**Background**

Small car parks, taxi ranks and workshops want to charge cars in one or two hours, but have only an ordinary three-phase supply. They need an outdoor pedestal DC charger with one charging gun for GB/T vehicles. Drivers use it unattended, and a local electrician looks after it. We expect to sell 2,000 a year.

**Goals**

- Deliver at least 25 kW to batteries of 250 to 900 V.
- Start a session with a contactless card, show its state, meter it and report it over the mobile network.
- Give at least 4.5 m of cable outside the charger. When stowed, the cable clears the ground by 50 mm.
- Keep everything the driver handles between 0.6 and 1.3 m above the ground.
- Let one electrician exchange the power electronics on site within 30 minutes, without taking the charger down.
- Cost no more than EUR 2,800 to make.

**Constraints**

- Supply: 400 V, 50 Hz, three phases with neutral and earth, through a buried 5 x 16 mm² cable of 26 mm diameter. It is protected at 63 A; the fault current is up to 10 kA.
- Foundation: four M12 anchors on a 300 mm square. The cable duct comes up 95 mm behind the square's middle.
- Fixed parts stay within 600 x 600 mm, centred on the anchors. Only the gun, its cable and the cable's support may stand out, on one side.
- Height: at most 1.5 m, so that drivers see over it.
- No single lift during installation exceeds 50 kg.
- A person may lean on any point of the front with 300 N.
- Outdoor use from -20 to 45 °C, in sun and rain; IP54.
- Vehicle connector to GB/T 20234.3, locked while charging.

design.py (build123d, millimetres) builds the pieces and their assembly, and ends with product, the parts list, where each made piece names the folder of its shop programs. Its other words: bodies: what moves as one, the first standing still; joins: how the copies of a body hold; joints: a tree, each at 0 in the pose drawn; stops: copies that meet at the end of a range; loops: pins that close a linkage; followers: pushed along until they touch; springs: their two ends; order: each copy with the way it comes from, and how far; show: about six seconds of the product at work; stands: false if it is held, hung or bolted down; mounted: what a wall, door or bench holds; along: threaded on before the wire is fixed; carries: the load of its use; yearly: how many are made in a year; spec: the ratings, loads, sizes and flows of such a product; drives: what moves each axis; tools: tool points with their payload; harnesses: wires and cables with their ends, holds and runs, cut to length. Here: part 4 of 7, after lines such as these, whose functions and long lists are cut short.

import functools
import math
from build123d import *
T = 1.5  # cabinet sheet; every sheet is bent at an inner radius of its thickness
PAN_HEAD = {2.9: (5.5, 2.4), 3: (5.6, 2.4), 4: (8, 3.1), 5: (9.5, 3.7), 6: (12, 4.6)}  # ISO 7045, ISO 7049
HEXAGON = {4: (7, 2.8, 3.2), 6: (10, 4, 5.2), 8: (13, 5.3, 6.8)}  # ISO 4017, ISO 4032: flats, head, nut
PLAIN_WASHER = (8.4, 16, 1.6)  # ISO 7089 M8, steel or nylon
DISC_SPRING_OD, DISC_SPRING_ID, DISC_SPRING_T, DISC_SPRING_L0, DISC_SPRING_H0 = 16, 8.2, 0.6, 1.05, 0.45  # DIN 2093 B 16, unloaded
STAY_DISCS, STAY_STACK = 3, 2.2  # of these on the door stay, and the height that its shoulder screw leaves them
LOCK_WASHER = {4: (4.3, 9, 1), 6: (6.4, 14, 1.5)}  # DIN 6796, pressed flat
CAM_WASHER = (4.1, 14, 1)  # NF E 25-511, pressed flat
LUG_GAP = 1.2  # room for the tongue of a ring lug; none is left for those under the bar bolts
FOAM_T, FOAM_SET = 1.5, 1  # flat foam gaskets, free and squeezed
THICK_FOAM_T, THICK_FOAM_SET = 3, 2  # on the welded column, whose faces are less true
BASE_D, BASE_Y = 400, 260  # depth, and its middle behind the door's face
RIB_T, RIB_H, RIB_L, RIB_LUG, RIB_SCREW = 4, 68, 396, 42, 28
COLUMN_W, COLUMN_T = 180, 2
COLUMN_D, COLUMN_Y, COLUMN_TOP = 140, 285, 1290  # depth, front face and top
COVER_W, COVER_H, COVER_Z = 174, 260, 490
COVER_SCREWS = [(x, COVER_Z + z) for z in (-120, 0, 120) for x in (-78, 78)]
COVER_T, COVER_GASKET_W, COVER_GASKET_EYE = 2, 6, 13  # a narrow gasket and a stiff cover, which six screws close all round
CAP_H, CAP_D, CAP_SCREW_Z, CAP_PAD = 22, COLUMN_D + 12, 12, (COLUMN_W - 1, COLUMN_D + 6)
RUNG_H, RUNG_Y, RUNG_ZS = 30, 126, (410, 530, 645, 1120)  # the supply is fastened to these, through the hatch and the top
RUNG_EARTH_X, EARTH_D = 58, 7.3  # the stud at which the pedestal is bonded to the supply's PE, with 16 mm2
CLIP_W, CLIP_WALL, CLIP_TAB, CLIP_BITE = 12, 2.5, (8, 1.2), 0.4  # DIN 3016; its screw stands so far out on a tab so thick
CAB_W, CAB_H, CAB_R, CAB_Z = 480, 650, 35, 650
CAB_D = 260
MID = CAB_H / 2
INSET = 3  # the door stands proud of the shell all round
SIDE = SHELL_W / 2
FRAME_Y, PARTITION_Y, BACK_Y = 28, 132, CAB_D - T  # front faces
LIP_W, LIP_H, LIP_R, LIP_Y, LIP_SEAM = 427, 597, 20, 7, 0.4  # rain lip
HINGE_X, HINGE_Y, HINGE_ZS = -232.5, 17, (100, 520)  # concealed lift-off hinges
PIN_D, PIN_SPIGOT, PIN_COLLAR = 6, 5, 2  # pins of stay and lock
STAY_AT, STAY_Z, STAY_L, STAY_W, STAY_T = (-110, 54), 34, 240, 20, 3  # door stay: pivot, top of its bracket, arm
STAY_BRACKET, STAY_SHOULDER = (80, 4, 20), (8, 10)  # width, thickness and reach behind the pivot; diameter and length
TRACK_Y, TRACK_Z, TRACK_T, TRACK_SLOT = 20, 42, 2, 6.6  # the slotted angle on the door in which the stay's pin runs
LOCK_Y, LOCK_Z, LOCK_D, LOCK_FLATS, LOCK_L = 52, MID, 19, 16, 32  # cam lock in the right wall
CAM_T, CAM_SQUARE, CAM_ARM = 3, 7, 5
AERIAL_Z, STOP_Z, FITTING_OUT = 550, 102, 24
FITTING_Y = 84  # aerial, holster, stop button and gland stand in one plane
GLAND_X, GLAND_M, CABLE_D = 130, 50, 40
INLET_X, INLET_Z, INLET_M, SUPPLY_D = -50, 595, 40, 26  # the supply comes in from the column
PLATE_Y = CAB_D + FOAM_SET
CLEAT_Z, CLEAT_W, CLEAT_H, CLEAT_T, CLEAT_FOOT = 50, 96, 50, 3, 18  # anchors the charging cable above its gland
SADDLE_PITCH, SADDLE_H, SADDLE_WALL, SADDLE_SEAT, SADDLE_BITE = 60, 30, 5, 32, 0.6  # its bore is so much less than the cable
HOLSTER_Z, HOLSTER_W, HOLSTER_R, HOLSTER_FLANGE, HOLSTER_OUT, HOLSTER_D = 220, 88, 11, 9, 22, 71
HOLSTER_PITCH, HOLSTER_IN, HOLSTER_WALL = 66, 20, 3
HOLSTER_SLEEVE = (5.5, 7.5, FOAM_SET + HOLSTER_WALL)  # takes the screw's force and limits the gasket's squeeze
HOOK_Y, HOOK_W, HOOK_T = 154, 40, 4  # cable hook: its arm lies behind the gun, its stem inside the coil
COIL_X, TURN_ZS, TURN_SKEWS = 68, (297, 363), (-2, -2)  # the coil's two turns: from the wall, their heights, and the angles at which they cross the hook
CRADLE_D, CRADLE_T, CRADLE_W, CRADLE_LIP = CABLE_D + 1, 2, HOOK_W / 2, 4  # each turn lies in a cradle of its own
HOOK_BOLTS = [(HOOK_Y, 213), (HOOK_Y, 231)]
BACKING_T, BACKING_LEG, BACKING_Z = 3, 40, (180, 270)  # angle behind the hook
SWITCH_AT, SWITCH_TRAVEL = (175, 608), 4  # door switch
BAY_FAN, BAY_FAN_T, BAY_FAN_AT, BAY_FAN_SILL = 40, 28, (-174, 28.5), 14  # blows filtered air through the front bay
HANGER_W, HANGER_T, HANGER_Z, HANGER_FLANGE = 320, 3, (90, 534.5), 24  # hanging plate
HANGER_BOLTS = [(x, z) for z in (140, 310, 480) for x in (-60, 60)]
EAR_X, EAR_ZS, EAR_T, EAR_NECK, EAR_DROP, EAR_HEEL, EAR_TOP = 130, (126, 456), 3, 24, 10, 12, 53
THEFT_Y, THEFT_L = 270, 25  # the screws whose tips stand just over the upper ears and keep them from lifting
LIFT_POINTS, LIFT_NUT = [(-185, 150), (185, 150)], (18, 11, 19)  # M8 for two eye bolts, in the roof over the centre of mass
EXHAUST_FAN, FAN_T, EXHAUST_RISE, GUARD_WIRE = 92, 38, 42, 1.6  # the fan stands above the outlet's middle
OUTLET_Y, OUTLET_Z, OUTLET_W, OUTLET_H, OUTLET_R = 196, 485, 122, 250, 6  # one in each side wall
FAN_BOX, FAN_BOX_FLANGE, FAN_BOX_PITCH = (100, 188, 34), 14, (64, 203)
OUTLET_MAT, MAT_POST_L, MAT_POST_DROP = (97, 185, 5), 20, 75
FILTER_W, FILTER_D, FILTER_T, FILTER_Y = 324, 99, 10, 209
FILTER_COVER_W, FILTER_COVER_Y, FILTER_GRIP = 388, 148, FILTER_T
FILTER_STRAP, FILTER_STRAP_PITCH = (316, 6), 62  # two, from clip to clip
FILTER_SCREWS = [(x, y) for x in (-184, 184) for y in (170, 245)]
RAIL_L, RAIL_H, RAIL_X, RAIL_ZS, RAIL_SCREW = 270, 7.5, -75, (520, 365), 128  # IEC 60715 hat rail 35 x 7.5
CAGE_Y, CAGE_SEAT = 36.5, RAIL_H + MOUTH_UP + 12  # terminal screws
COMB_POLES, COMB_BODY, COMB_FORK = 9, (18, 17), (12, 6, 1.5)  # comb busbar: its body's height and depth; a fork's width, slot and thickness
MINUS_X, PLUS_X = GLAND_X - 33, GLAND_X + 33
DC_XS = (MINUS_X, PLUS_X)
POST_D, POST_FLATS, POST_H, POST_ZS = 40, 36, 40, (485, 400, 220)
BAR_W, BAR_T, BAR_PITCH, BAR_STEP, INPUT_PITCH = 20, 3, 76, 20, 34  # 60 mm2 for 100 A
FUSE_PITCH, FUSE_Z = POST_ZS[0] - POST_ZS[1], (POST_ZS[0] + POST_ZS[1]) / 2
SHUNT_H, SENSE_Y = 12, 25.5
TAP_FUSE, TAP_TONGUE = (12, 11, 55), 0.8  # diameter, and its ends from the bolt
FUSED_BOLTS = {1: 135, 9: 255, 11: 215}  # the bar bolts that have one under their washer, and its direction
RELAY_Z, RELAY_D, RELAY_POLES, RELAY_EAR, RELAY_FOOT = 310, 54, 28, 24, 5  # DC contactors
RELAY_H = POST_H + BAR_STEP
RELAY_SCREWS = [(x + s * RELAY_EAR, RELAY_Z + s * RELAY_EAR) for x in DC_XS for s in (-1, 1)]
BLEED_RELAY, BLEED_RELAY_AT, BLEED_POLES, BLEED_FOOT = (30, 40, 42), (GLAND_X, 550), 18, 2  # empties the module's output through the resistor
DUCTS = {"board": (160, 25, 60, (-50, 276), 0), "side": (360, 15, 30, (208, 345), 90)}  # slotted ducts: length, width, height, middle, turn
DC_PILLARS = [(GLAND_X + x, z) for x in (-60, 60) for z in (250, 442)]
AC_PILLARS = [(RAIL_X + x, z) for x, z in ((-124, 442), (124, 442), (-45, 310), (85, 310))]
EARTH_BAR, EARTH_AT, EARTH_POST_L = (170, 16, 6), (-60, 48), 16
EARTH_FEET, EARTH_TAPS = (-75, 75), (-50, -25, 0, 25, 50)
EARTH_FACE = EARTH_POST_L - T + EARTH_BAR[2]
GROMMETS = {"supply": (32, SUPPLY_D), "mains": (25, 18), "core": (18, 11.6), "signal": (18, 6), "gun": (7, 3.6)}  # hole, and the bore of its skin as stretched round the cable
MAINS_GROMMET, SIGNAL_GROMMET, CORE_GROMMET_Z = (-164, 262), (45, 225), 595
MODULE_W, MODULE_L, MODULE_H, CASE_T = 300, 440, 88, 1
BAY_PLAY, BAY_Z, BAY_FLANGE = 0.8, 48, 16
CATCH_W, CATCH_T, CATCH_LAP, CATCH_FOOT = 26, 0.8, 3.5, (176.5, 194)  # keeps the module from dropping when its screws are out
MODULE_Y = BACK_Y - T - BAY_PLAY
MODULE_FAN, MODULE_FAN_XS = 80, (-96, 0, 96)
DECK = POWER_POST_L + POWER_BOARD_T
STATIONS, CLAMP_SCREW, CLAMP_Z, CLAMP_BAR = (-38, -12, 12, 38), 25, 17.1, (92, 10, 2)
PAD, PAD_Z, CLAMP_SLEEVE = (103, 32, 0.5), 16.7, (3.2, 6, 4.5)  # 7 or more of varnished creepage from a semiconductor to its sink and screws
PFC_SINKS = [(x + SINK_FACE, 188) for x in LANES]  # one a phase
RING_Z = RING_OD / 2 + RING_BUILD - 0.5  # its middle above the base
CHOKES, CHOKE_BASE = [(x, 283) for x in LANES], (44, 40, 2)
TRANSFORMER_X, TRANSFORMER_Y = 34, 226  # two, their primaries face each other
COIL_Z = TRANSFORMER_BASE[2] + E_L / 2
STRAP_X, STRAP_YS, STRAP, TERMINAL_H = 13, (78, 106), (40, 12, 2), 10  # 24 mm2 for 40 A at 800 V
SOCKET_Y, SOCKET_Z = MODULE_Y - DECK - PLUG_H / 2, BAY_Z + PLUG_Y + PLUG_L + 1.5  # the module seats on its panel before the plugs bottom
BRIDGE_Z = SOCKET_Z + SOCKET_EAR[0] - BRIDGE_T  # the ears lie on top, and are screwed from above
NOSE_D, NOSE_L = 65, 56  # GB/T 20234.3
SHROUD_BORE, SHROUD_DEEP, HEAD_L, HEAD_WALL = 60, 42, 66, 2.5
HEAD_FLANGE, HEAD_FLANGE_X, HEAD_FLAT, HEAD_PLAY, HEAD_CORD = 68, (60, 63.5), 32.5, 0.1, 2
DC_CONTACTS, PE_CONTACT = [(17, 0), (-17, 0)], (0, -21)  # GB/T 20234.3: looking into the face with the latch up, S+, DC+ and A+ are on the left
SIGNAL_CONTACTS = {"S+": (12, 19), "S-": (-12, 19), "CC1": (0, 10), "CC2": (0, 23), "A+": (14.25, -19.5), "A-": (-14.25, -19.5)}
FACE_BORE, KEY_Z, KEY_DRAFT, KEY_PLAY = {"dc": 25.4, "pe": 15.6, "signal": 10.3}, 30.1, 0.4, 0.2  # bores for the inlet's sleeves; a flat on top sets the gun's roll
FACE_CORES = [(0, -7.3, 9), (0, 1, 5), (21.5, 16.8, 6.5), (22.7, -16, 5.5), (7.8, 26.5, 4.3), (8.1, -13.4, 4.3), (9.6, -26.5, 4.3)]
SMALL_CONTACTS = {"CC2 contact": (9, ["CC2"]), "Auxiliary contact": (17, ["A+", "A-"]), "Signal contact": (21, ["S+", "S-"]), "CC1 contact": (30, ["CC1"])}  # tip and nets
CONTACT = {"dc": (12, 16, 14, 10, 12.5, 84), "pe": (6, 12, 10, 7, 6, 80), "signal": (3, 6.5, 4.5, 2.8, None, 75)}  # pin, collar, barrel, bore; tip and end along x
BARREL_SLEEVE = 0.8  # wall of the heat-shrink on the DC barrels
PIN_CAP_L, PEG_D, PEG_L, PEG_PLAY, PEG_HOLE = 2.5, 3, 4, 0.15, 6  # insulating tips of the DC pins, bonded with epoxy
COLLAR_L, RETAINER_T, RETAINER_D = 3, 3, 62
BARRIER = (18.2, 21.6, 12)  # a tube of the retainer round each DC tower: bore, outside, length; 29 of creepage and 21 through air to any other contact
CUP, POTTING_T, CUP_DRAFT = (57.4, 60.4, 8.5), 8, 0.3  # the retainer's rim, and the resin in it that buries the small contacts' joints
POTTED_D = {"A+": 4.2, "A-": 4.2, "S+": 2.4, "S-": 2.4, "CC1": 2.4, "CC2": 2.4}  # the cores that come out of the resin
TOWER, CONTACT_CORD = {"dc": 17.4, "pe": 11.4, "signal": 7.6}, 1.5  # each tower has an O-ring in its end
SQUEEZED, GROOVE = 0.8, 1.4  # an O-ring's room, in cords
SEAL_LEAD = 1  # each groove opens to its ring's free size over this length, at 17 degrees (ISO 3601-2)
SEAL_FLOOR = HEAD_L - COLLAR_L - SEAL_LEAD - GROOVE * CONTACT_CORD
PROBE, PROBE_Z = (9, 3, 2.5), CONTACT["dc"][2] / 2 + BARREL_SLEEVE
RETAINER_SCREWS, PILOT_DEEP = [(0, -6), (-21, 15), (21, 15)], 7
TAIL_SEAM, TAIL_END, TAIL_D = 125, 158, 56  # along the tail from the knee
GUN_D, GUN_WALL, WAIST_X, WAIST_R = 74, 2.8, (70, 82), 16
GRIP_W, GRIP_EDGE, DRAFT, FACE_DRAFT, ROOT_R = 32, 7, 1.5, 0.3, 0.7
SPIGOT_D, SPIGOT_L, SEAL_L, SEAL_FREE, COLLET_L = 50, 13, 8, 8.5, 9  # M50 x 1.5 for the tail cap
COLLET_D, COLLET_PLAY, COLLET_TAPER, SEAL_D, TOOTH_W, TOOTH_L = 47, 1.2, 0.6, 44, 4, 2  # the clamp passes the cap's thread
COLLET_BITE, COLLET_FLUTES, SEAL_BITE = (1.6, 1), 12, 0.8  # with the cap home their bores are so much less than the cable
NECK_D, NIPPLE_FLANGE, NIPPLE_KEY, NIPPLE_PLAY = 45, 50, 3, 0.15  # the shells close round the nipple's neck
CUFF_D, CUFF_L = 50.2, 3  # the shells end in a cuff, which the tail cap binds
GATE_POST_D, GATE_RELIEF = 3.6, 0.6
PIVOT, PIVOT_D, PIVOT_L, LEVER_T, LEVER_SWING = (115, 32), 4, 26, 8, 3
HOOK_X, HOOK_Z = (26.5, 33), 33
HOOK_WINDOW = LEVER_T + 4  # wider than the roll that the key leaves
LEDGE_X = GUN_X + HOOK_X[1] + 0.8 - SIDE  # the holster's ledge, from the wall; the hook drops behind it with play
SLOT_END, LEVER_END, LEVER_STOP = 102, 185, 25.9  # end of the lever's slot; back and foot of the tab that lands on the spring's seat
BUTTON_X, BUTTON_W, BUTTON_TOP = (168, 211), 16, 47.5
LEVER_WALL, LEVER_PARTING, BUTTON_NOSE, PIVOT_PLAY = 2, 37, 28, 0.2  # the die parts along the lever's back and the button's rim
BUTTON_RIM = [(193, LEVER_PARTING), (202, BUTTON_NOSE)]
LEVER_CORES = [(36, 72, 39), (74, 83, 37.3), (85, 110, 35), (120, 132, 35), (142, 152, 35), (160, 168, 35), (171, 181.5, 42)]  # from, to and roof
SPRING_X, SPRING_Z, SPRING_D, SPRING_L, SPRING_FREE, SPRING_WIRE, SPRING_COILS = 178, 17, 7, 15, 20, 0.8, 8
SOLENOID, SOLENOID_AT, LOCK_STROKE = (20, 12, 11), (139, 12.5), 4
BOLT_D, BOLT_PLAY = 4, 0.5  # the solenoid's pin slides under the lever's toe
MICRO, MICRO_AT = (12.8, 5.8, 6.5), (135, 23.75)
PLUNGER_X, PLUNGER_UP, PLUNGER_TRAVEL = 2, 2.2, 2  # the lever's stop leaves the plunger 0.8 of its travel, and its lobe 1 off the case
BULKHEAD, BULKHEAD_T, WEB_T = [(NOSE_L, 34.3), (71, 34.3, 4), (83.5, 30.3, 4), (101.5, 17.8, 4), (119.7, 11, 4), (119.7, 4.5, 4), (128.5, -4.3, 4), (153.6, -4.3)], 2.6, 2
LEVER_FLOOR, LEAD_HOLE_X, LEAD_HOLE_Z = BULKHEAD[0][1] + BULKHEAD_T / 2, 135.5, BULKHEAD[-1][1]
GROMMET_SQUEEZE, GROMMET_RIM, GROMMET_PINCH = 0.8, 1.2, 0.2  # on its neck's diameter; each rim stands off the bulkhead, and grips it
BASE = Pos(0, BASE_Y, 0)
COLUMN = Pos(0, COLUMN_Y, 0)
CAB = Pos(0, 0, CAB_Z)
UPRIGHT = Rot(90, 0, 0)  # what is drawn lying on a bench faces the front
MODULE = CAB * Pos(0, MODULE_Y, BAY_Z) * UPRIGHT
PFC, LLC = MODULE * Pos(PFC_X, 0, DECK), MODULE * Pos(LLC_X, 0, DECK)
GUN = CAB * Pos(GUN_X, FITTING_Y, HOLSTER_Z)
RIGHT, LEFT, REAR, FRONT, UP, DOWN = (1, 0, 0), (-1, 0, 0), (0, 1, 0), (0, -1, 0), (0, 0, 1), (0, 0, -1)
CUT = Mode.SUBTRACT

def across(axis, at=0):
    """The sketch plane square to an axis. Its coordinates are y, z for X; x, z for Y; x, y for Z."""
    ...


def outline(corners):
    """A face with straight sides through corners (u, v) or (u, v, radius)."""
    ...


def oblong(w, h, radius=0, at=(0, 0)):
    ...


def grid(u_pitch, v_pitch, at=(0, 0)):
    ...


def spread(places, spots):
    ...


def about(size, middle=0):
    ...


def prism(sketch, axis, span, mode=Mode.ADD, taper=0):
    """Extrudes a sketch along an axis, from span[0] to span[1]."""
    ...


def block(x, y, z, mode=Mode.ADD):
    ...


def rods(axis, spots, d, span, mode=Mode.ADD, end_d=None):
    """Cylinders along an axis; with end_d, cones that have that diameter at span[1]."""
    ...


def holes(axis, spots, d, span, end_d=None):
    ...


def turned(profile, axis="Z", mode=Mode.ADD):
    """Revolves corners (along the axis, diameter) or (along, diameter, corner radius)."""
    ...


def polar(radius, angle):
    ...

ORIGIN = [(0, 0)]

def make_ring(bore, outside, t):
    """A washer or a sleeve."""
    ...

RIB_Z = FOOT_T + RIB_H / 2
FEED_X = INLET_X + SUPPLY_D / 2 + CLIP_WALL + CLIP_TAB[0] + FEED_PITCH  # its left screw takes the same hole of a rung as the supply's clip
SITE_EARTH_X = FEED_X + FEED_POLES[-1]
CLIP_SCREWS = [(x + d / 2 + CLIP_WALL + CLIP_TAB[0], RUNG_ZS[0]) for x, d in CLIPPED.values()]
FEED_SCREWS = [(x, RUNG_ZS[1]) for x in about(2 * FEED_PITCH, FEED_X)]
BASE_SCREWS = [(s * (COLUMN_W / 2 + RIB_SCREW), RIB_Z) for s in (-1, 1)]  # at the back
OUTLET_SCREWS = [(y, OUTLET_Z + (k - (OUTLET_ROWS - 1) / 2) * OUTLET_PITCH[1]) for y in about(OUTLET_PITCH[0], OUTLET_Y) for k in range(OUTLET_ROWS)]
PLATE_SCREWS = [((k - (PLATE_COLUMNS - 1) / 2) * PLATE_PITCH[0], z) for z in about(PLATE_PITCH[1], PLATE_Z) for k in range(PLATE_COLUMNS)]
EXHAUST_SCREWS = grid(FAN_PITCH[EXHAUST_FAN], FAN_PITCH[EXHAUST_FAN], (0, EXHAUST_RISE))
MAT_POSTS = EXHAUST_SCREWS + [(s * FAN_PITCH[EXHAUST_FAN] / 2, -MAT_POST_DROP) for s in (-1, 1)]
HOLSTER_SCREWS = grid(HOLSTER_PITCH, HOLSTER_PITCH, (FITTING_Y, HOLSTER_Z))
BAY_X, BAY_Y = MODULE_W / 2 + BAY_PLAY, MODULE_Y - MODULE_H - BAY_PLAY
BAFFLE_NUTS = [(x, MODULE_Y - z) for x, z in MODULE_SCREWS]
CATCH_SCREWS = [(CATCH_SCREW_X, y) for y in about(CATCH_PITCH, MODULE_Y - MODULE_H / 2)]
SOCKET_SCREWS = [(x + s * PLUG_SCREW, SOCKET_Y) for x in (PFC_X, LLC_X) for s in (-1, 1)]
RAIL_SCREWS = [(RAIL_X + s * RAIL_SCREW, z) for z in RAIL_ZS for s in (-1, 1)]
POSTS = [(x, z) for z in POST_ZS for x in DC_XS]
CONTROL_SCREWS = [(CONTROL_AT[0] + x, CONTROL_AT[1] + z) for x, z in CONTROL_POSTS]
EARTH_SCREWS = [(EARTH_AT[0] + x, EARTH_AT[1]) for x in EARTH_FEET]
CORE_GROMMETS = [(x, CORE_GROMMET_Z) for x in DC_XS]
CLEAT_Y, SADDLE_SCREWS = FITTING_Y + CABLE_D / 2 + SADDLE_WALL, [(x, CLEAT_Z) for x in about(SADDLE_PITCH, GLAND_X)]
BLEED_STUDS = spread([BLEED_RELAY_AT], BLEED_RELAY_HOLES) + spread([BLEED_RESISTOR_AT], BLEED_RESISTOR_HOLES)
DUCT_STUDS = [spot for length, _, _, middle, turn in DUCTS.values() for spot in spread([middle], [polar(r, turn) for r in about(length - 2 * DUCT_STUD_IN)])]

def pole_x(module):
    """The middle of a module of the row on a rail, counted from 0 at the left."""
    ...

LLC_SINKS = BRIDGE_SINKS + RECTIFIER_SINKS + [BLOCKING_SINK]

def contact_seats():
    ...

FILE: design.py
def make_gun_head():
    """The GB/T 20234.3 nose: an insulating body with each of the nine pins deep in a bore of its own."""
    floor = SHROUD_DEEP + HEAD_WALL
    with BuildPart() as head:
        turned([(0, 0), (0, NOSE_D - 2.5), (1.5, NOSE_D - 1), (NOSE_L, NOSE_D),
                (HEAD_FLANGE_X[0], NOSE_D), (HEAD_FLANGE_X[0], HEAD_FLANGE), (HEAD_FLANGE_X[1], HEAD_FLANGE), (HEAD_FLANGE_X[1], NOSE_D),
                (HEAD_L, NOSE_D), (HEAD_L, SHROUD_BORE), (floor, SHROUD_BORE - 0.6, ROOT_R), (floor, 0)], "X")
        block(HEAD_FLANGE_X, about(GUN_D), (-GUN_D, -HEAD_FLAT - 0.05), CUT)
        block(HEAD_FLANGE_X, about(GUN_D), (HEAD_FLANGE / 2 - GATE_RELIEF, GUN_D), CUT)
        prism(outline([(0, KEY_Z), (SHROUD_DEEP, KEY_Z + KEY_DRAFT), (floor, NOSE_D / 2), (0, NOSE_D / 2)]), "Y", about(GUN_D), CUT)
        for kind, spots in contact_seats():
            pin, tower = CONTACT[kind][0], TOWER[kind]
            groove = pin + 2 * SQUEEZED * CONTACT_CORD
            rods("X", spots, tower + 0.4, (floor, HEAD_L - COLLAR_L), end_d=tower)
            holes("X", spots, FACE_BORE[kind], (0, SHROUD_DEEP), end_d=FACE_BORE[kind] - 2 * KEY_DRAFT)
            holes("X", spots, pin + 0.1, (SHROUD_DEEP, SEAL_FLOOR), end_d=pin + 0.45)
            holes("X", spots, groove, (SEAL_FLOOR, HEAD_L))
            holes("X", spots, groove, (HEAD_L - COLLAR_L - SEAL_LEAD, HEAD_L - COLLAR_L), end_d=pin + 2 * CONTACT_CORD)
        rods("X", RETAINER_SCREWS, 6.4, (floor, HEAD_L), end_d=6)
        for spots, top in ((RETAINER_SCREWS[1:], HEAD_L - 1), ((SIGNAL_CONTACTS["A+"], SIGNAL_CONTACTS["A-"]), HEAD_L - COLLAR_L)):
            for y, z in spots:  # ribs to the wall
                prism(Rot(0, 0, math.degrees(math.atan2(z, y))) * oblong(4.2, 4.4, at=(SHROUD_BORE / 2 - 1, 0)), "X", (floor, top), taper=0.5)
        holes("X", RETAINER_SCREWS, 2.25, (HEAD_L - PILOT_DEEP, HEAD_L), end_d=2.4)
        for y, z, d in FACE_CORES:
            holes("X", sorted({(y, z), (-y, z)}), d, (0, SHROUD_DEEP), end_d=d - 2 * KEY_DRAFT)
    return head.part


def make_contact_retainer():
    """Holds the collars against the head. In front a tube laps each DC tower, and behind a rim makes the cup for the potting"""
    (bore, outside, length), (cup, rim, high), flat = BARRIER, CUP, RETAINER_D / 2 - GATE_RELIEF
    with BuildPart() as retainer:
        turned([(0, 0), (0, RETAINER_D), (RETAINER_T, RETAINER_D - 0.1), (RETAINER_T, rim), (RETAINER_T + high, rim - CUP_DRAFT),
                (RETAINER_T + high, cup + CUP_DRAFT), (RETAINER_T, cup, ROOT_R), (RETAINER_T, 0)], "X")
        prism(outline([(0, flat), (RETAINER_T, flat - 0.1), (RETAINER_T, RETAINER_D), (0, RETAINER_D)]), "Y", about(RETAINER_D), CUT)  # sinks the gate
        rods("X", DC_CONTACTS, outside, (0, -length), end_d=outside - CUP_DRAFT)
        holes("X", DC_CONTACTS, bore, (0, -length), end_d=bore + CUP_DRAFT)
        fillet(retainer.edges().filter_by(GeomType.CIRCLE).filter_by(lambda edge: abs(edge.arc_center.X) < 0.01 and edge.radius < outside), ROOT_R)
        for kind, spots in contact_seats():
            holes("X", spots, CONTACT[kind][2] + 0.3, (0, RETAINER_T))
        holes("X", RETAINER_SCREWS, 3.2, (0, RETAINER_T))
    return retainer.part


def make_gun_potting():
    """Poured into the retainer's cup with the nose down; the origin lies on the cup's floor"""
    (cup, _, high), (length, wide, thick), (head, head_h) = CUP, PROBE, PAN_HEAD[2.9]
    with BuildPart() as potting:
        turned([(0, 0), (0, cup, ROOT_R), (POTTING_T, cup + CUP_DRAFT * POTTING_T / high), (POTTING_T, 0)], "X")
        holes("X", DC_CONTACTS, CONTACT["dc"][2] + 2 * BARREL_SLEEVE, (0, POTTING_T))
        holes("X", [PE_CONTACT], CONTACT["pe"][2], (0, POTTING_T))
        holes("X", SIGNAL_CONTACTS.values(), CONTACT["signal"][2], (0, CONTACT["signal"][5] - HEAD_L - RETAINER_T))
        for net, spot in SIGNAL_CONTACTS.items():
            holes("X", [spot], POTTED_D[net], (0, POTTING_T))
        holes("X", RETAINER_SCREWS, head, (0, head_h))
        for y, _ in DC_CONTACTS:
            block((0, length), about(wide, y), (0, PROBE_Z + thick), CUT)
        block((0, length), about(wide), (0, thick), CUT)
    return potting.part


def contact_profile(kind, tip=None):
    """A pin, a collar whose rear face is the origin, and a barrel for the core."""
    pin, collar, barrel, bore, own_tip, end = CONTACT[kind]
    tip, end = (tip or own_tip) - HEAD_L, end - HEAD_L
    nose = 0.8 if kind == "dc" else pin / 3  # a DC pin has its lead-in on its cap
    return [(tip, 0), (tip, pin, nose), (-COLLAR_L, pin), (-COLLAR_L, collar), (0, collar), (0, barrel), (end, barrel), (end, bore), (2, bore), (2 - 0.18 * bore, 0)]


def make_contact(kind, tip=None):
    with BuildPart() as contact:
        turned(contact_profile(kind, tip), "X")
    return contact.part


def make_power_contact():
    tip = CONTACT["dc"][4] - HEAD_L
    with BuildPart() as contact:
        turned(contact_profile("dc"), "X")
        turned([(tip, 0), (tip, PEG_D), (tip + PEG_HOLE - 0.3 * PEG_D, PEG_D), (tip + PEG_HOLE, 0)], "X", CUT)  # for the cap's peg
    return contact.part


def make_pin_cap():
    """Covers the end of a DC pin and leads it into the vehicle's socket; the origin lies on the pin's end."""
    d = CONTACT["dc"][0] - 0.2
    with BuildPart() as cap:
        turned([(-PIN_CAP_L, 0), (-PIN_CAP_L, d - 0.6, 1.8), (0, d), (0, PEG_D - PEG_PLAY), (PEG_L, PEG_D - PEG_PLAY - 0.1, 0.5), (PEG_L, 0)], "X")
    return cap.part


def make_earth_contact():  # it stands furthest forward and closes first
    return make_contact("pe")


def make_cc2_contact():  # it closes next, before the DC pins
    return make_contact("signal", SMALL_CONTACTS["CC2 contact"][0])


def make_auxiliary_contact():  # after the DC pins
    return make_contact("signal", SMALL_CONTACTS["Auxiliary contact"][0])


def make_signal_contact():  # after the auxiliary pins
    return make_contact("signal", SMALL_CONTACTS["Signal contact"][0])


def make_cc1_contact():  # it closes last, as the proof that the gun is home, and opens first
    return make_contact("signal", SMALL_CONTACTS["CC1 contact"][0])


def make_probe():
    with BuildPart() as probe:
        block((0, PROBE[0]), about(PROBE[1]), (0, PROBE[2]))
    return probe.part


def make_barrel_sleeve():
    barrel, end = CONTACT["dc"][2], CONTACT["dc"][5]
    return make_ring(barrel, barrel + 2 * BARREL_SLEEVE, end + 2 - HEAD_L - RETAINER_T)


def make_gun_grommet():
    """The shells close on its neck, and squeeze it on to the leads."""
    hole, bore = GROMMETS["gun"]
    neck, rim, foot = hole + GROMMET_SQUEEZE, hole + 3, -BULKHEAD_T - GROMMET_RIM
    low, high = -BULKHEAD_T + GROMMET_PINCH, -GROMMET_PINCH
    with BuildPart() as grommet:
        turned([(foot, bore), (foot, rim, 0.8), (low, rim), (low, neck), (high, neck), (high, rim), (GROMMET_RIM, rim, 0.8), (GROMMET_RIM, bore)])
    return grommet.part


def from_pivot(corners):
    return outline([(c[0] - PIVOT[0], c[1] - PIVOT[1], *c[2:]) for c in corners])


def shoulders(cap):
    """The edges between a cap's top and its two flanks."""
    return cap.faces().sort_by(Axis.Y)[::len(cap.faces()) - 1].edges() - cap.faces().filter_by(lambda face: face.normal_at().Z < 0).edges()

def thumb_button():
    """A hollow cap over the lever's tail."""
    (front, rear), roof = BUTTON_X, BUTTON_TOP - LEVER_WALL
    nose, rim, top = (z - PIVOT[1] for z in (BUTTON_NOSE, LEVER_PARTING, BUTTON_TOP + 1))
    with BuildPart(mode=Mode.PRIVATE) as hollow:
        prism(from_pivot([(front + 1.8, BUTTON_NOSE), (front + 2.2, 41.3, 1), (177.5, roof, 18), (197, roof, 10), (rear - 2.4, BUTTON_NOSE)]), "Y", about(BUTTON_W))
        prism(oblong(2 * rear, BUTTON_W - 3.4), "Z", (nose, top), Mode.INTERSECT, taper=DRAFT)
        fillet(shoulders(hollow), ROOT_R)
        prism(oblong(2 * (LEVER_END - PIVOT[0]), LEVER_T), "Z", (rim, top), CUT, taper=-DRAFT)
    with BuildPart(mode=Mode.PRIVATE) as button:
        prism(from_pivot([(front, LEVER_PARTING), (front + 0.2, 42.5, 2), (177, BUTTON_TOP, 20), (198, BUTTON_TOP, 12), (rear - 0.6, BUTTON_NOSE + 1, 2),
                          (rear - 0.5, BUTTON_NOSE), *BUTTON_RIM[::-1]]), "Y", about(BUTTON_W))
        prism(oblong(2 * rear, BUTTON_W), "Z", (nose, top), Mode.INTERSECT, taper=1)
        fillet(shoulders(button), 1.2)
        add(hollow.part, mode=CUT)
    return button.part


def make_latch_lever():
    """One casting, cored from below: hook, lobe for the switch, toe for the lock pin, the spring's seat, the stop and the button. The origin is its pivot."""
    toe, seat, button = SOLENOID_AT[1] + BOLT_D / 2 + BOLT_PLAY, SPRING_Z + SPRING_L, thumb_button()
    lobe_x, lobe_z = MICRO_AT[0] + PLUNGER_X, MICRO_AT[1] + MICRO[2] / 2 + PLUNGER_UP
    with BuildPart(mode=Mode.PRIVATE) as cores:
        for first, last, roof in LEVER_CORES:
            prism(oblong(last - first, LEVER_T - 2 * LEVER_WALL - 0.6, 1, ((first + last) / 2 - PIVOT[0], 0)), "Z", (roof - PIVOT[1], LEVER_STOP - PIVOT[1]), taper=-DRAFT)
        fillet(cores.faces().filter_by(lambda face: face.normal_at().Z > 0.9).edges(), ROOT_R)
    with BuildPart(mode=Mode.PRIVATE) as flanks:
        for z in (0, BUTTON_TOP):
            prism(oblong(2 * PIVOT[0], LEVER_T), "Z", (LEVER_PARTING - PIVOT[1], z - PIVOT[1]), taper=1)
    with BuildPart() as lever:
        prism(from_pivot([(HOOK_X[0] + FACE_DRAFT, 41, 1), (HOOK_X[0], LEVER_PARTING), (HOOK_X[1] - 1.5, HOOK_Z), (HOOK_X[1], HOOK_Z), (HOOK_X[1], LEVER_FLOOR, 0.4), (72, LEVER_FLOOR, 8),
                          (106, 27, 6), (120, 27, 4), (125, 30.5, 2), (lobe_x - 3, 30.5), (lobe_x - 2, lobe_z), (lobe_x + 2, lobe_z), (lobe_x + 3, 30.5),
                          (154 - FACE_DRAFT, 30.5, 1), (154, toe), (158, toe), (158 + FACE_DRAFT, 30.5, 1),
                          (SPRING_X - 5, 30.5), (SPRING_X - 4, seat), (SPRING_X + 4, seat, 0.4), (SPRING_X + 4.2, LEVER_STOP), (LEVER_END - FACE_DRAFT, LEVER_STOP),
                          (LEVER_END, LEVER_PARTING), (94, LEVER_PARTING, 8), (76, 41, 8)]), "Y", about(BUTTON_W))
        add(flanks.part, mode=Mode.INTERSECT)
        add(button)
        add(cores.part, mode=CUT)
        holes("Y", ORIGIN, PIVOT_D + PIVOT_PLAY, about(LEVER_T))
    return lever.part


def make_latch_spring():
    with BuildPart() as spring:
        turned([(0, SPRING_D - 2 * SPRING_WIRE), (0, SPRING_D), (SPRING_L, SPRING_D), (SPRING_L, SPRING_D - 2 * SPRING_WIRE)])
    return spring.part


def make_lock_solenoid():
    with BuildPart() as solenoid:
        Box(*SOLENOID)
        holes("X", ORIGIN, BOLT_D + 0.1, about(SOLENOID[0]))
        holes("X", ORIGIN, 5.1, (-SOLENOID[0] / 2, LOCK_STROKE))
    return solenoid.part


def make_lock_pin():
    with BuildPart() as pin:
        turned([(-16, 0), (-16, 5), (0, 5), (0, BOLT_D), (13.8, BOLT_D, 0.5), (13.8, 0)], "X")
    return pin.part


def make_latch_switch():
    with BuildPart() as switch:
        Box(*MICRO)
        block(about(1.3, PLUNGER_X), about(3), (1 - PLUNGER_TRAVEL, MICRO[2]), CUT)
    return switch.part


def make_latch_switch_plunger():
    with BuildPart() as plunger:
        block(about(1.2, PLUNGER_X), about(2.9), (1, MICRO[2] / 2 + PLUNGER_UP))
    return plunger.part


def make_tail_nipple():
    """The body of the gun's cable gland; its flange takes the cable's pull, and two keys the cap's torque."""
    flange = (-2 * GUN_WALL - FACE_DRAFT, -GUN_WALL - FACE_DRAFT)
    with BuildPart() as nipple:
        turned([(flange[0], 0), (flange[0], CABLE_D), (flange[0] + FACE_DRAFT, NIPPLE_FLANGE), (flange[1], NIPPLE_FLANGE), (flange[1] + FACE_DRAFT / 2, NECK_D),
                (CUFF_L, NECK_D), (CUFF_L + FACE_DRAFT / 2, SPIGOT_D), (SPIGOT_L - FACE_DRAFT, SPIGOT_D), (SPIGOT_L, CABLE_D + 1), (SPIGOT_L, 0)], "X")
        block((flange[1] - 1, CUFF_L + 1), about(NIPPLE_KEY), about(SPIGOT_D - 0.2))
        holes("X", ORIGIN, CABLE_D + 1.2, (flange[0], SPIGOT_L), end_d=CABLE_D + 0.8)
        for s in (-1, 1):
            block((SPIGOT_L - TOOTH_L - 0.5, SPIGOT_L), (s * SEAL_D / 2, s * SPIGOT_D), about(TOOTH_W + 0.1), CUT)
    return nipple.part


def make_tail_cap():
    """Screws onto the nipple and over the shells' cuff; its cone closes the clamp, which presses the seal."""
    length, cone, bore = TAIL_END - TAIL_SEAM, SPIGOT_L + SEAL_L + 3, COLLET_D + COLLET_PLAY
    with BuildPart() as cap:
        turned([(0, CUFF_D + 0.6), (0, TAIL_D, 0.6), (length, TAIL_D - 0.8, 1.5), (length, CABLE_D + 1), (cone + COLLET_L - 3, CABLE_D + 1),
                (cone + COLLET_L - 3, COLLET_D - COLLET_TAPER * (COLLET_L - 3), ROOT_R), (cone - COLLET_PLAY / COLLET_TAPER, bore), (SPIGOT_L + 1, bore + 0.4),
                (SPIGOT_L, SPIGOT_D), (CUFF_L + FACE_DRAFT, SPIGOT_D), (CUFF_L, CUFF_D + 0.4)], "X")
    return cap.part


def make_cable_seal():  # longer than its room
    with BuildPart() as seal:
        turned([(0, CABLE_D - SEAL_BITE), (0, SEAL_D), (SEAL_FREE, SEAL_D), (SEAL_FREE, CABLE_D - SEAL_BITE)], "X")
    return seal.part


def make_cable_clamp():
    """A slit cone ring with a fluted bore, which springs open over the cable; the cap drives it shut into the jacket, and a pull draws it further into the cone.
    Its skirt holds the seal, and two teeth in the nipple keep the cap from twisting the cable."""
    tip = -SEAL_L - TOOTH_L
    with BuildPart() as clamp:
        turned([(0, CABLE_D - COLLET_BITE[0]), (0, SEAL_D + 0.1, ROOT_R), (tip, SEAL_D + 0.4), (tip, COLLET_D - 0.3), (0, COLLET_D), (3, COLLET_D),
                (COLLET_L - 1, COLLET_D - COLLET_TAPER * (COLLET_L - 4)), (COLLET_L - 1, CABLE_D - COLLET_BITE[1])], "X")
        holes("X", [polar(CABLE_D / 2 - 2, 360 * (k + 0.5) / COLLET_FLUTES) for k in range(COLLET_FLUTES)], 4, (0, COLLET_L - 1), end_d=4.4)
        for s in (-1, 1):
            block((tip, 1 - SEAL_L), about(SPIGOT_D), (s * TOOTH_W / 2, s * SPIGOT_D), CUT)
        prism(oblong(3, SPIGOT_D, at=(0, SPIGOT_D / 2)), "X", (0, -SEAL_L), CUT, taper=-1)
        block((0, COLLET_L), about(3), (0, SPIGOT_D), CUT)
    return clamp.part


def make_holster():
    """A blind GB/T socket; the origin lies on the cabinet's wall. The gun's hook drops into the window in its collar."""
    bore, wells, seat = NOSE_D + 0.4, grid(HOLSTER_PITCH, HOLSTER_PITCH), HOLSTER_SLEEVE[2]
    with BuildPart() as holster:
        prism(oblong(HOLSTER_W, HOLSTER_W, HOLSTER_R), "X", (FOAM_SET, HOLSTER_FLANGE), taper=2)
        fillet(holster.faces().sort_by(Axis.X)[-1].edges(), 1.5)
        prism(oblong(HOLSTER_W - 5, HOLSTER_W - 5, HOLSTER_R - 2.5), "X", (FOAM_SET, HOLSTER_FLANGE - HOLSTER_WALL), CUT, taper=2)
        rods("X", wells, 13.6, (FOAM_SET, HOLSTER_FLANGE - 1), end_d=14.2)
        turned([(-HOLSTER_IN, 0), (-HOLSTER_IN, HOLSTER_D - 1, 3), (FOAM_SET, HOLSTER_D), (FOAM_SET, HOLSTER_D + 3), (HOLSTER_FLANGE, HOLSTER_D + 3.4),
                (HOLSTER_FLANGE, HOLSTER_D, ROOT_R), (HOLSTER_OUT, HOLSTER_D - 0.4, 1), (HOLSTER_OUT, 0)], "X")
        turned([(HOLSTER_WALL - HOLSTER_IN, 0), (HOLSTER_WALL - HOLSTER_IN, bore - 0.8, ROOT_R), (HOLSTER_OUT, bore), (HOLSTER_OUT, 0)], "X", CUT)
        holes("X", wells, 10.4, (seat, HOLSTER_FLANGE), end_d=10.8)
        holes("X", wells, HOLSTER_SLEEVE[1], (0, seat))
        floor, key = HOLSTER_WALL - HOLSTER_IN, KEY_Z + KEY_PLAY  # a flat with a ramp, which turns the nose upright
        prism(outline([(floor, key), (HOLSTER_FLANGE - 7, key + KEY_DRAFT / 2), (HOLSTER_FLANGE - 1, bore / 2), (floor, bore / 2)]), "Y", about(24))
        block((HOLSTER_FLANGE, LEDGE_X), about(HOOK_WINDOW), (NOSE_D / 2 - 2, HOLSTER_D), CUT)
        block((HOLSTER_FLANGE, HOLSTER_FLANGE + 3), about(LEVER_T + 2), (2 - NOSE_D / 2, -HOLSTER_D), CUT)  # drain and vent
    return holster.part


def make_holster_gasket():
    with BuildPart() as gasket:
        with BuildSketch():
            RectangleRounded(HOLSTER_W, HOLSTER_W, HOLSTER_R)
            Circle(HOLSTER_D / 2, mode=CUT)
            with GridLocations(HOLSTER_PITCH, HOLSTER_PITCH, 2, 2):
                Circle(HOLSTER_SLEEVE[1] / 2, mode=CUT)
        extrude(amount=FOAM_T)
    return gasket.part


# ---------------------------------------------------------------- where every copy stands
def facing(frame, way, level, spots):
    """Places whose z points this way, in the plane at that level of the way's axis."""
    axis = "XYZ"[[abs(v) for v in way].index(1)]
    turn = Location(Plane((0, 0, 0), REAR if axis == "X" else RIGHT, way))
    return [frame * Pos(across(axis, level).from_local_coords(spot)) * turn for spot in spots]


def on_partition(spots, out=0):
    return facing(CAB, FRONT, PARTITION_Y - out, spots)


def on_wall(spots, out=0):
    return facing(CAB, RIGHT, SIDE + out, spots)


def on_both_walls(spots, out=0, inward=False):
    return [place for s in (-1, 1) for place in facing(CAB, (-s if inward else s, 0, 0), s * (SIDE + out), spots)]


def on_rail(rail, first, modules):
    return on_partition([(pole_x(first + (modules - 1) / 2), RAIL_ZS[rail])])


def each(places, *shifts):
    return [place * shift for place in places for shift in shifts]


def lying(frame, spots, z=0):
    return [frame * Pos(x, y, z) for x, y in spots]


def tie_mounts(way, level, ties):
    return [facing(CAB, way, level, [(x, z)])[0] * Rot(0, 0, turn) for x, z, turn in ties.values()]


def on_washer(d, seats):
    return each(seats, Pos(0, 0, LOCK_WASHER[d][2]))


def contact_seals(spots):
    return facing(GUN, RIGHT, SEAL_FLOOR + GROOVE * CONTACT_CORD / 2, spots)


def small_contacts(name):
    return [GUN * Pos(HEAD_L, *SIGNAL_CONTACTS[net]) for net in SMALL_CONTACTS[name][1]]


FLIP = Rot(180, 0, 0)
NUT_PAIR = (Pos(), Pos(0, 0, HEXAGON[6][2] + LUG_GAP))  # an earth lug lies between them
LOCK_SPOT, STOP_SPOT, AERIAL_SPOT = [(LOCK_Y, LOCK_Z)], [(FITTING_Y, STOP_Z)], [(FITTING_Y, AERIAL_Z)]
CAP_SPOT = [(COLUMN_D / 2, COLUMN_TOP - CAP_SCREW_Z)]
OUTLETS = [CAB * Pos(s * (SIDE + FOAM_SET), OUTLET_Y, OUTLET_Z) * Rot(0, 0, 90 * s) * UPRIGHT for s in (-1, 1)]
FAN_BOXES = each(OUTLETS, Rot(0, 180, 0))
STAY_PIVOT = CAB * Pos(*STAY_AT, STAY_Z)
STAY = STAY_PIVOT * Pos(0, 0, PLAIN_WASHER[2]) * Rot(0, 0, math.degrees(math.asin((TRACK_Y - STAY_AT[1]) / STAY_L)))
STAY_PIN = STAY * Pos(STAY_L, 0, STAY_T)
RUNG_EARTH = [(RUNG_EARTH_X, RUNG_ZS[1])]
HINGES = [CAB * Pos(HINGE_X, HINGE_Y, z) for z in HINGE_ZS]
LUG_SPOTS = [(x, POST_ZS[0] + INPUT_PITCH) for x in DC_XS]
RELAY_TERMINALS = [(x, RELAY_Z + s * RELAY_POLES / 2) for x in DC_XS for s in (1, -1)]
BLEED_TERMINALS = spread([BLEED_RELAY_AT], [(0, z) for z in about(BLEED_POLES)])
DUCT_PLACES = {name: each(on_partition([middle]), Rot(0, 0, turn)) for name, (*_, middle, turn) in DUCTS.items()}
BAR_FACES = on_partition(POSTS[:4], POST_H + 2 * BAR_T) + on_partition(POSTS[4:] + LUG_SPOTS, POST_H + BAR_T) + on_partition(RELAY_TERMINALS, RELAY_H + BAR_T)
BAR_JOINTS = [face * Pos(0, 0, TAP_TONGUE * (k in FUSED_BOLTS)) for k, face in enumerate(BAR_FACES)]
CAGE_SPOTS = [(pole_x(k), RAIL_ZS[0] - CAGE_Y) for k in range(COMB_POLES)]
EARTH_SPOTS = [(EARTH_AT[0] + x, EARTH_AT[1]) for x in EARTH_TAPS]
SINKS = lying(PFC, PFC_SINKS) + lying(LLC, LLC_SINKS)
CLAMP_SPOTS = [(s * CLAMP_SCREW, CLAMP_Z) for s in (-1, 1)]
ON_SINK = [Pos(-PAD[2], y, 0) for y in STATIONS]
CHOKE_FEET = lying(PFC, CHOKES)
TRANSFORMER_FEET = [LLC * Pos(s * TRANSFORMER_X, TRANSFORMER_Y, 0) * Rot(0, 0, 90 - 90 * s) for s in (-1, 1)]
RINGS = each(CHOKE_FEET, Pos(0, 0, CHOKE_BASE[2] + RING_Z))
COILS = each(TRANSFORMER_FEET, Pos(0, 0, COIL_Z) * UPRIGHT)
STRAP_ENDS = [(s * STRAP_X, y) for s in (-1, 1) for y in STRAP_YS]
EARTH_SEATS = on_partition(EARTH_SPOTS, EARTH_FACE + LUG_GAP) + on_partition(EARTH_SCREWS, EARTH_FACE)
SENSE_SEATS = on_partition([(MINUS_X, FUSE_Z + s * SENSE_Y) for s in (-1, 1)], POST_H + BAR_T + SHUNT_H + LUG_GAP)
BLEED_SEATS = on_partition(BLEED_TERMINALS, BLEED_RELAY[2] + LUG_GAP)
STRAP_SEATS = lying(MODULE, STRAP_ENDS, DECK + TERMINAL_H + STRAP[2])
MODULE_FANS = facing(MODULE, FRONT, FAN_T, [(x, MODULE_H / 2) for x in MODULE_FAN_XS])
EXHAUST_FANS = each(FAN_BOXES, Pos(0, EXHAUST_RISE, FAN_BOX[2]))
BAY_FANS = facing(CAB, REAR, PARTITION_Y - BAY_FAN_T, [BAY_FAN_AT])
LEVER = GUN * Pos(PIVOT[0], 0, PIVOT[1])
LOCK_COIL = GUN * Pos(SOLENOID_AT[0], 0, SOLENOID_AT[1])
LATCH_SWITCH = GUN * Pos(MICRO_AT[0], 0, MICRO_AT[1])
SPRING_FOOT = GUN * Pos(SPRING_X, 0, SPRING_Z)

PLACES = {
    # pedestal
    "Foot plate": [BASE],
    "Foot rib": [BASE * Pos(s * COLUMN_W / 2, (BASE_D - RIB_L) / 2 - T, RIB_Z) * Rot(0, 0, 90 - 90 * s) for s in (-1, 1)],
    "Column": [COLUMN],
    "Column back": [COLUMN * Pos(0, COLUMN_D - COLUMN_T, 0)],
    "Cable rung": [COLUMN * Pos(0, RUNG_Y, z) for z in RUNG_ZS],
    "Column cap": [COLUMN * Pos(0, COLUMN_D / 2, COLUMN_TOP + THICK_FOAM_SET + T - CAP_H)],
    "Cap gasket": [COLUMN * Pos(0, COLUMN_D / 2, COLUMN_TOP + THICK_FOAM_SET - THICK_FOAM_T)],
    "Notch grommet": [COLUMN * CAB * Pos(INLET_X, 0, INLET_Z)],
    "Column cover": [COLUMN * Pos(0, -THICK_FOAM_SET, COVER_Z)],
    "Cover gasket": [COLUMN * Pos(0, -THICK_FOAM_SET, COVER_Z)],
    "Cover spacer": facing(COLUMN, FRONT, 0, COVER_SCREWS),
    "Base cover": [BASE],
    "Hanging plate": [COLUMN * CAB],
    "Cover nut": facing(COLUMN, REAR, COLUMN_T, COVER_SCREWS),
    "Cover screw": facing(COLUMN, FRONT, -THICK_FOAM_SET - COVER_T, COVER_SCREWS),
    "Cap nut": [p for s in (-1, 1) for p in facing(COLUMN, (-s, 0, 0), s * (COLUMN_W / 2 - COLUMN_T), CAP_SPOT)],
    "Cap screw": [p for s in (-1, 1) for p in facing(COLUMN, (s, 0, 0), s * (COLUMN_W / 2 + T), CAP_SPOT)],
    "Base screw": facing(BASE, REAR, BASE_D / 2, BASE_SCREWS),
    "Hanger nut": facing(COLUMN * CAB, REAR, COLUMN_T, HANGER_BOLTS),
    "Hanger screw": facing(COLUMN * CAB, FRONT, -HANGER_T, HANGER_BOLTS),
    "Anti-theft nut": facing(CAB, DOWN, HANGER_Z[1] - HANGER_T, [(s * EAR_X, THEFT_Y) for s in (-1, 1)]),
    "Anti-theft screw": facing(CAB, UP, HANGER_Z[1], [(s * EAR_X, THEFT_Y) for s in (-1, 1)]),
    "Pedestal earth stud": facing(COLUMN, FRONT, RUNG_Y + COLUMN_T, RUNG_EARTH),
    "Pedestal earth nut": each(facing(COLUMN, FRONT, RUNG_Y, RUNG_EARTH), *NUT_PAIR),
    "Supply clip": facing(COLUMN, FRONT, RUNG_Y, [(INLET_X, RUNG_ZS[0])]),
    "Earth clip": facing(COLUMN, FRONT, RUNG_Y, [(SITE_EARTH_X, RUNG_ZS[0])]),
    "Clip nut": facing(COLUMN, REAR, RUNG_Y + COLUMN_T, CLIP_SCREWS),
    "Clip screw": facing(COLUMN, FRONT, RUNG_Y - CLIP_TAB[1], CLIP_SCREWS),
    "Supply terminals": facing(COLUMN, FRONT, RUNG_Y, [(FEED_X, RUNG_ZS[1])]),
    "Block nut": facing(COLUMN, REAR, RUNG_Y + COLUMN_T, FEED_SCREWS),
    "Block screw": facing(COLUMN, FRONT, RUNG_Y - 5, FEED_SCREWS),
    # shell
    "Shell wrap": [CAB],
    "Shell floor": [CAB * Pos(0, 0, INSET)],
    "Shell back": [CAB * Pos(0, BACK_Y, 0)],
    "Front frame": [CAB * Pos(0, FRAME_Y, 0)],
    "Rain lip": [CAB * Pos(0, LIP_Y, MID)],
    "Partition": [CAB * Pos(0, PARTITION_Y, 0)],
    "Hook backing": [CAB * Pos(SIDE - T, PARTITION_Y + T, 0)],
    "Hinge backing": [CAB * Pos(T - SIDE, FRAME_Y + T, z) for z in HINGE_ZS],
    "Lock backing": [CAB * Pos(SIDE - T, FRAME_Y + T, LOCK_Z)],
    "Cable cleat": [CAB * Pos(GLAND_X, CLEAT_Y, CLEAT_Z)],
    "Bay baffle": [CAB * Pos(0, 0, BAY_Z)],
    "Bay rail": [CAB * Pos(s * BAY_X, MODULE_Y - MODULE_H / 2, BAY_Z + T) * Rot(0, 0, 90 + 90 * s) for s in (-1, 1)],
    "Socket bridge": [CAB * Pos(0, SOCKET_Y, BRIDGE_Z)],
    "Back brace": [CAB * Pos(0, CAB_D, z - EAR_HEEL) for z in EAR_ZS],
    "Hanging ear": [CAB * Pos(s * EAR_X, CAB_D, z) for z in EAR_ZS for s in (-1, 1)],
    "Hinge lug": HINGES,
    "Hinge pin": HINGES,
    "Hinge washer": each(HINGES, Pos(0, 0, PIN_COLLAR)),
    "Stay bracket": [STAY_PIVOT],
    "Stay arm": [STAY],
    "Stay pin": [STAY_PIN],
    "Stay friction washer": each([STAY_PIVOT], Pos(), Pos(0, 0, PLAIN_WASHER[2] + STAY_T)),
    "Stay washer": [STAY_PIVOT * Pos(0, 0, 2 * PLAIN_WASHER[2] + STAY_T)],
    "Stay disc spring": [STAY_PIVOT * Pos(0, 0, STAY_SHOULDER[1] - STAY_STACK * (1 - (k + 0.5) / STAY_DISCS)) * Rot(180 * k, 0, 0) * Pos(0, 0, -DISC_SPRING_L0 / 2) for k in range(STAY_DISCS)],
    "Stay screw": [STAY_PIVOT],
    "Stay nut": [STAY_PIVOT * Pos(0, 0, -STAY_BRACKET[1]) * FLIP],
    "Outlet nut": on_both_walls(OUTLET_SCREWS, -T, inward=True),
    "Lifting nut": facing(CAB, UP, CAB_H - INSET, LIFT_POINTS),
    "Blanking screw": facing(CAB, UP, CAB_H - INSET, LIFT_POINTS),
    "Holster nut": each(on_wall(HOLSTER_SCREWS, -T), FLIP),
    "Hook nut": each(on_wall(HOOK_BOLTS, -T - BACKING_T), FLIP),
    "Cleat nut": facing(CAB, REAR, CLEAT_Y + CLEAT_T, SADDLE_SCREWS),
    "Floor nut": facing(CAB, UP, INSET + T, FILTER_SCREWS),
    "Baffle nut": facing(CAB, UP, BAY_Z + T, BAFFLE_NUTS),
    "Module catch": [CAB * Pos(0, MODULE_Y - MODULE_H / 2, INSET + T)],
    "Catch screw": facing(CAB, DOWN, INSET, CATCH_SCREWS),
    "Catch nut": facing(CAB, UP, INSET + T + CATCH_T, CATCH_SCREWS),
    "Bridge nut": facing(CAB, DOWN, BRIDGE_Z, SOCKET_SCREWS),
    "Rail nut": each(on_partition(RAIL_SCREWS, -T), FLIP),
    "Contactor nut": each(on_partition(RELAY_SCREWS, -T), FLIP),
    "Post stud": on_partition(POSTS, -T),
    "Pillar stud": on_partition(DC_PILLARS + AC_PILLARS, -T),
    "Panel stud": on_partition(BLEED_STUDS + DUCT_STUDS, -T),
    "Control standoff": on_partition(CONTROL_SCREWS, -T),
    "Earth standoff": on_partition(EARTH_SCREWS, -T),
    # air
    "Outlet cover": OUTLETS,
    "Outlet gasket": OUTLETS,
    "Outlet spacer": on_both_walls(OUTLET_SCREWS),
    "Outlet mat": each(FAN_BOXES, Pos(0, 0, FAN_BOX[2] - MAT_POST_L)),
    "Fan box": FAN_BOXES,
    "Fan box stud": each(FAN_BOXES, *lying(Pos(), grid(*FAN_BOX_PITCH), -T)),
    "Fan box nut": each(FAN_BOXES, *lying(Pos(), grid(*FAN_BOX_PITCH), CASE_T)),
    "Fan standoff": each(FAN_BOXES, *facing(Pos(), DOWN, FAN_BOX[2], MAT_POSTS)),
    "Outlet screw": on_both_walls(OUTLET_SCREWS, FOAM_SET + T),
    "Exhaust fan frame": EXHAUST_FANS,
    "Exhaust fan rotor": EXHAUST_FANS,
    "Fan guard": each(EXHAUST_FANS, Pos(0, 0, FAN_T)),
    "Exhaust fan screw": each(FAN_BOXES, *lying(Pos(), EXHAUST_SCREWS, FAN_BOX[2] + FAN_T + GUARD_WIRE)),
    "Filter cover": [CAB * Pos(0, 0, INSET)],
    "Filter clip": [CAB * Pos(s * FILTER_W / 2, FILTER_Y, INSET) * Rot(0, 0, 90 - 90 * s) for s in (-1, 1)],
    "Filter strap": [CAB * Pos(0, y, INSET + FILTER_GRIP) for y in about(FILTER_STRAP_PITCH, FILTER_Y)],
    "Filter mat": [CAB * Pos(0, FILTER_Y, INSET)],
    "Filter screw": facing(CAB, DOWN, INSET - T, FILTER_SCREWS),
    # fittings in the walls
    "Holster": [CAB * Pos(SIDE, FITTING_Y, HOLSTER_Z)],
    "Holster gasket": on_wall([(FITTING_Y, HOLSTER_Z)]),
    "Holster sleeve": on_wall(HOLSTER_SCREWS),
    "Holster screw": on_wall(HOLSTER_SCREWS, HOLSTER_SLEEVE[2]),
    "Cable hook": [CAB * Pos(SIDE, HOOK_Y, 0)],
    "Hook cradle": [CAB * Pos(SIDE + COIL_X, HOOK_Y + y, z) for y, z in zip(about(CRADLE_W), TURN_ZS)],
    "Hook bolt": on_wall(HOOK_BOLTS, HOOK_T),
    "Aerial": on_wall(AERIAL_SPOT),
    "Aerial nut": each(on_wall(AERIAL_SPOT, -T), FLIP),
    "Emergency stop body": on_wall(STOP_SPOT),
    "Emergency stop head": on_wall(STOP_SPOT),
    "Emergency stop nut": each(on_wall(STOP_SPOT, -T), FLIP),
    "Lock barrel": on_wall(LOCK_SPOT),
    "Lock plug": on_wall(LOCK_SPOT),
    "Lock nut": each(on_wall(LOCK_SPOT, -T - BACKING_T), FLIP),
    "Lock cam": on_wall(LOCK_SPOT, -LOCK_L - 0.2),
    "Cam washer": each(on_wall(LOCK_SPOT, -LOCK_L - 0.2 - CAM_T), FLIP),
    "Cam screw": each(on_wall(LOCK_SPOT, -LOCK_L - 0.2 - CAM_T - CAM_WASHER[2]), FLIP),
    "Output gland": facing(CAB, DOWN, INSET, [(GLAND_X, FITTING_Y)]),
    "Output locknut": facing(CAB, UP, INSET + T, [(GLAND_X, FITTING_Y)]),
    "Cable saddle": facing(CAB, FRONT, CLEAT_Y, [(GLAND_X, CLEAT_Z)]),
    "Saddle screw": facing(CAB, FRONT, CLEAT_Y - SADDLE_SEAT, SADDLE_SCREWS),
    "Gland plate": [CAB * Pos(0, PLATE_Y, 0)],
    "Plate gasket": [CAB * Pos(0, PLATE_Y, 0)],
    "Plate spacer": facing(CAB, REAR, CAB_D, PLATE_SCREWS),
    "Plate nut": facing(CAB, FRONT, BACK_Y, PLATE_SCREWS),
    "Plate screw": facing(CAB, REAR, PLATE_Y + T, PLATE_SCREWS),

    "Input gland": facing(CAB, REAR, PLATE_Y + T, [(INLET_X, INLET_Z)]),
    "Input locknut": facing(CAB, FRONT, PLATE_Y, [(INLET_X, INLET_Z)]),
    "Door switch": facing(CAB, FRONT, FRAME_Y, [SWITCH_AT]),
    "Door switch plunger": facing(CAB, FRONT, FRAME_Y, [SWITCH_AT]),
    "Door switch nut": facing(CAB, FRONT, FRAME_Y, [SWITCH_AT]),
    "Supply grommet": on_partition([(INLET_X, INLET_Z)]),
    "Mains grommet": on_partition([MAINS_GROMMET]),
    "Core grommet": on_partition(CORE_GROMMETS),
    "Signal grommet": on_partition([SIGNAL_GROMMET]),
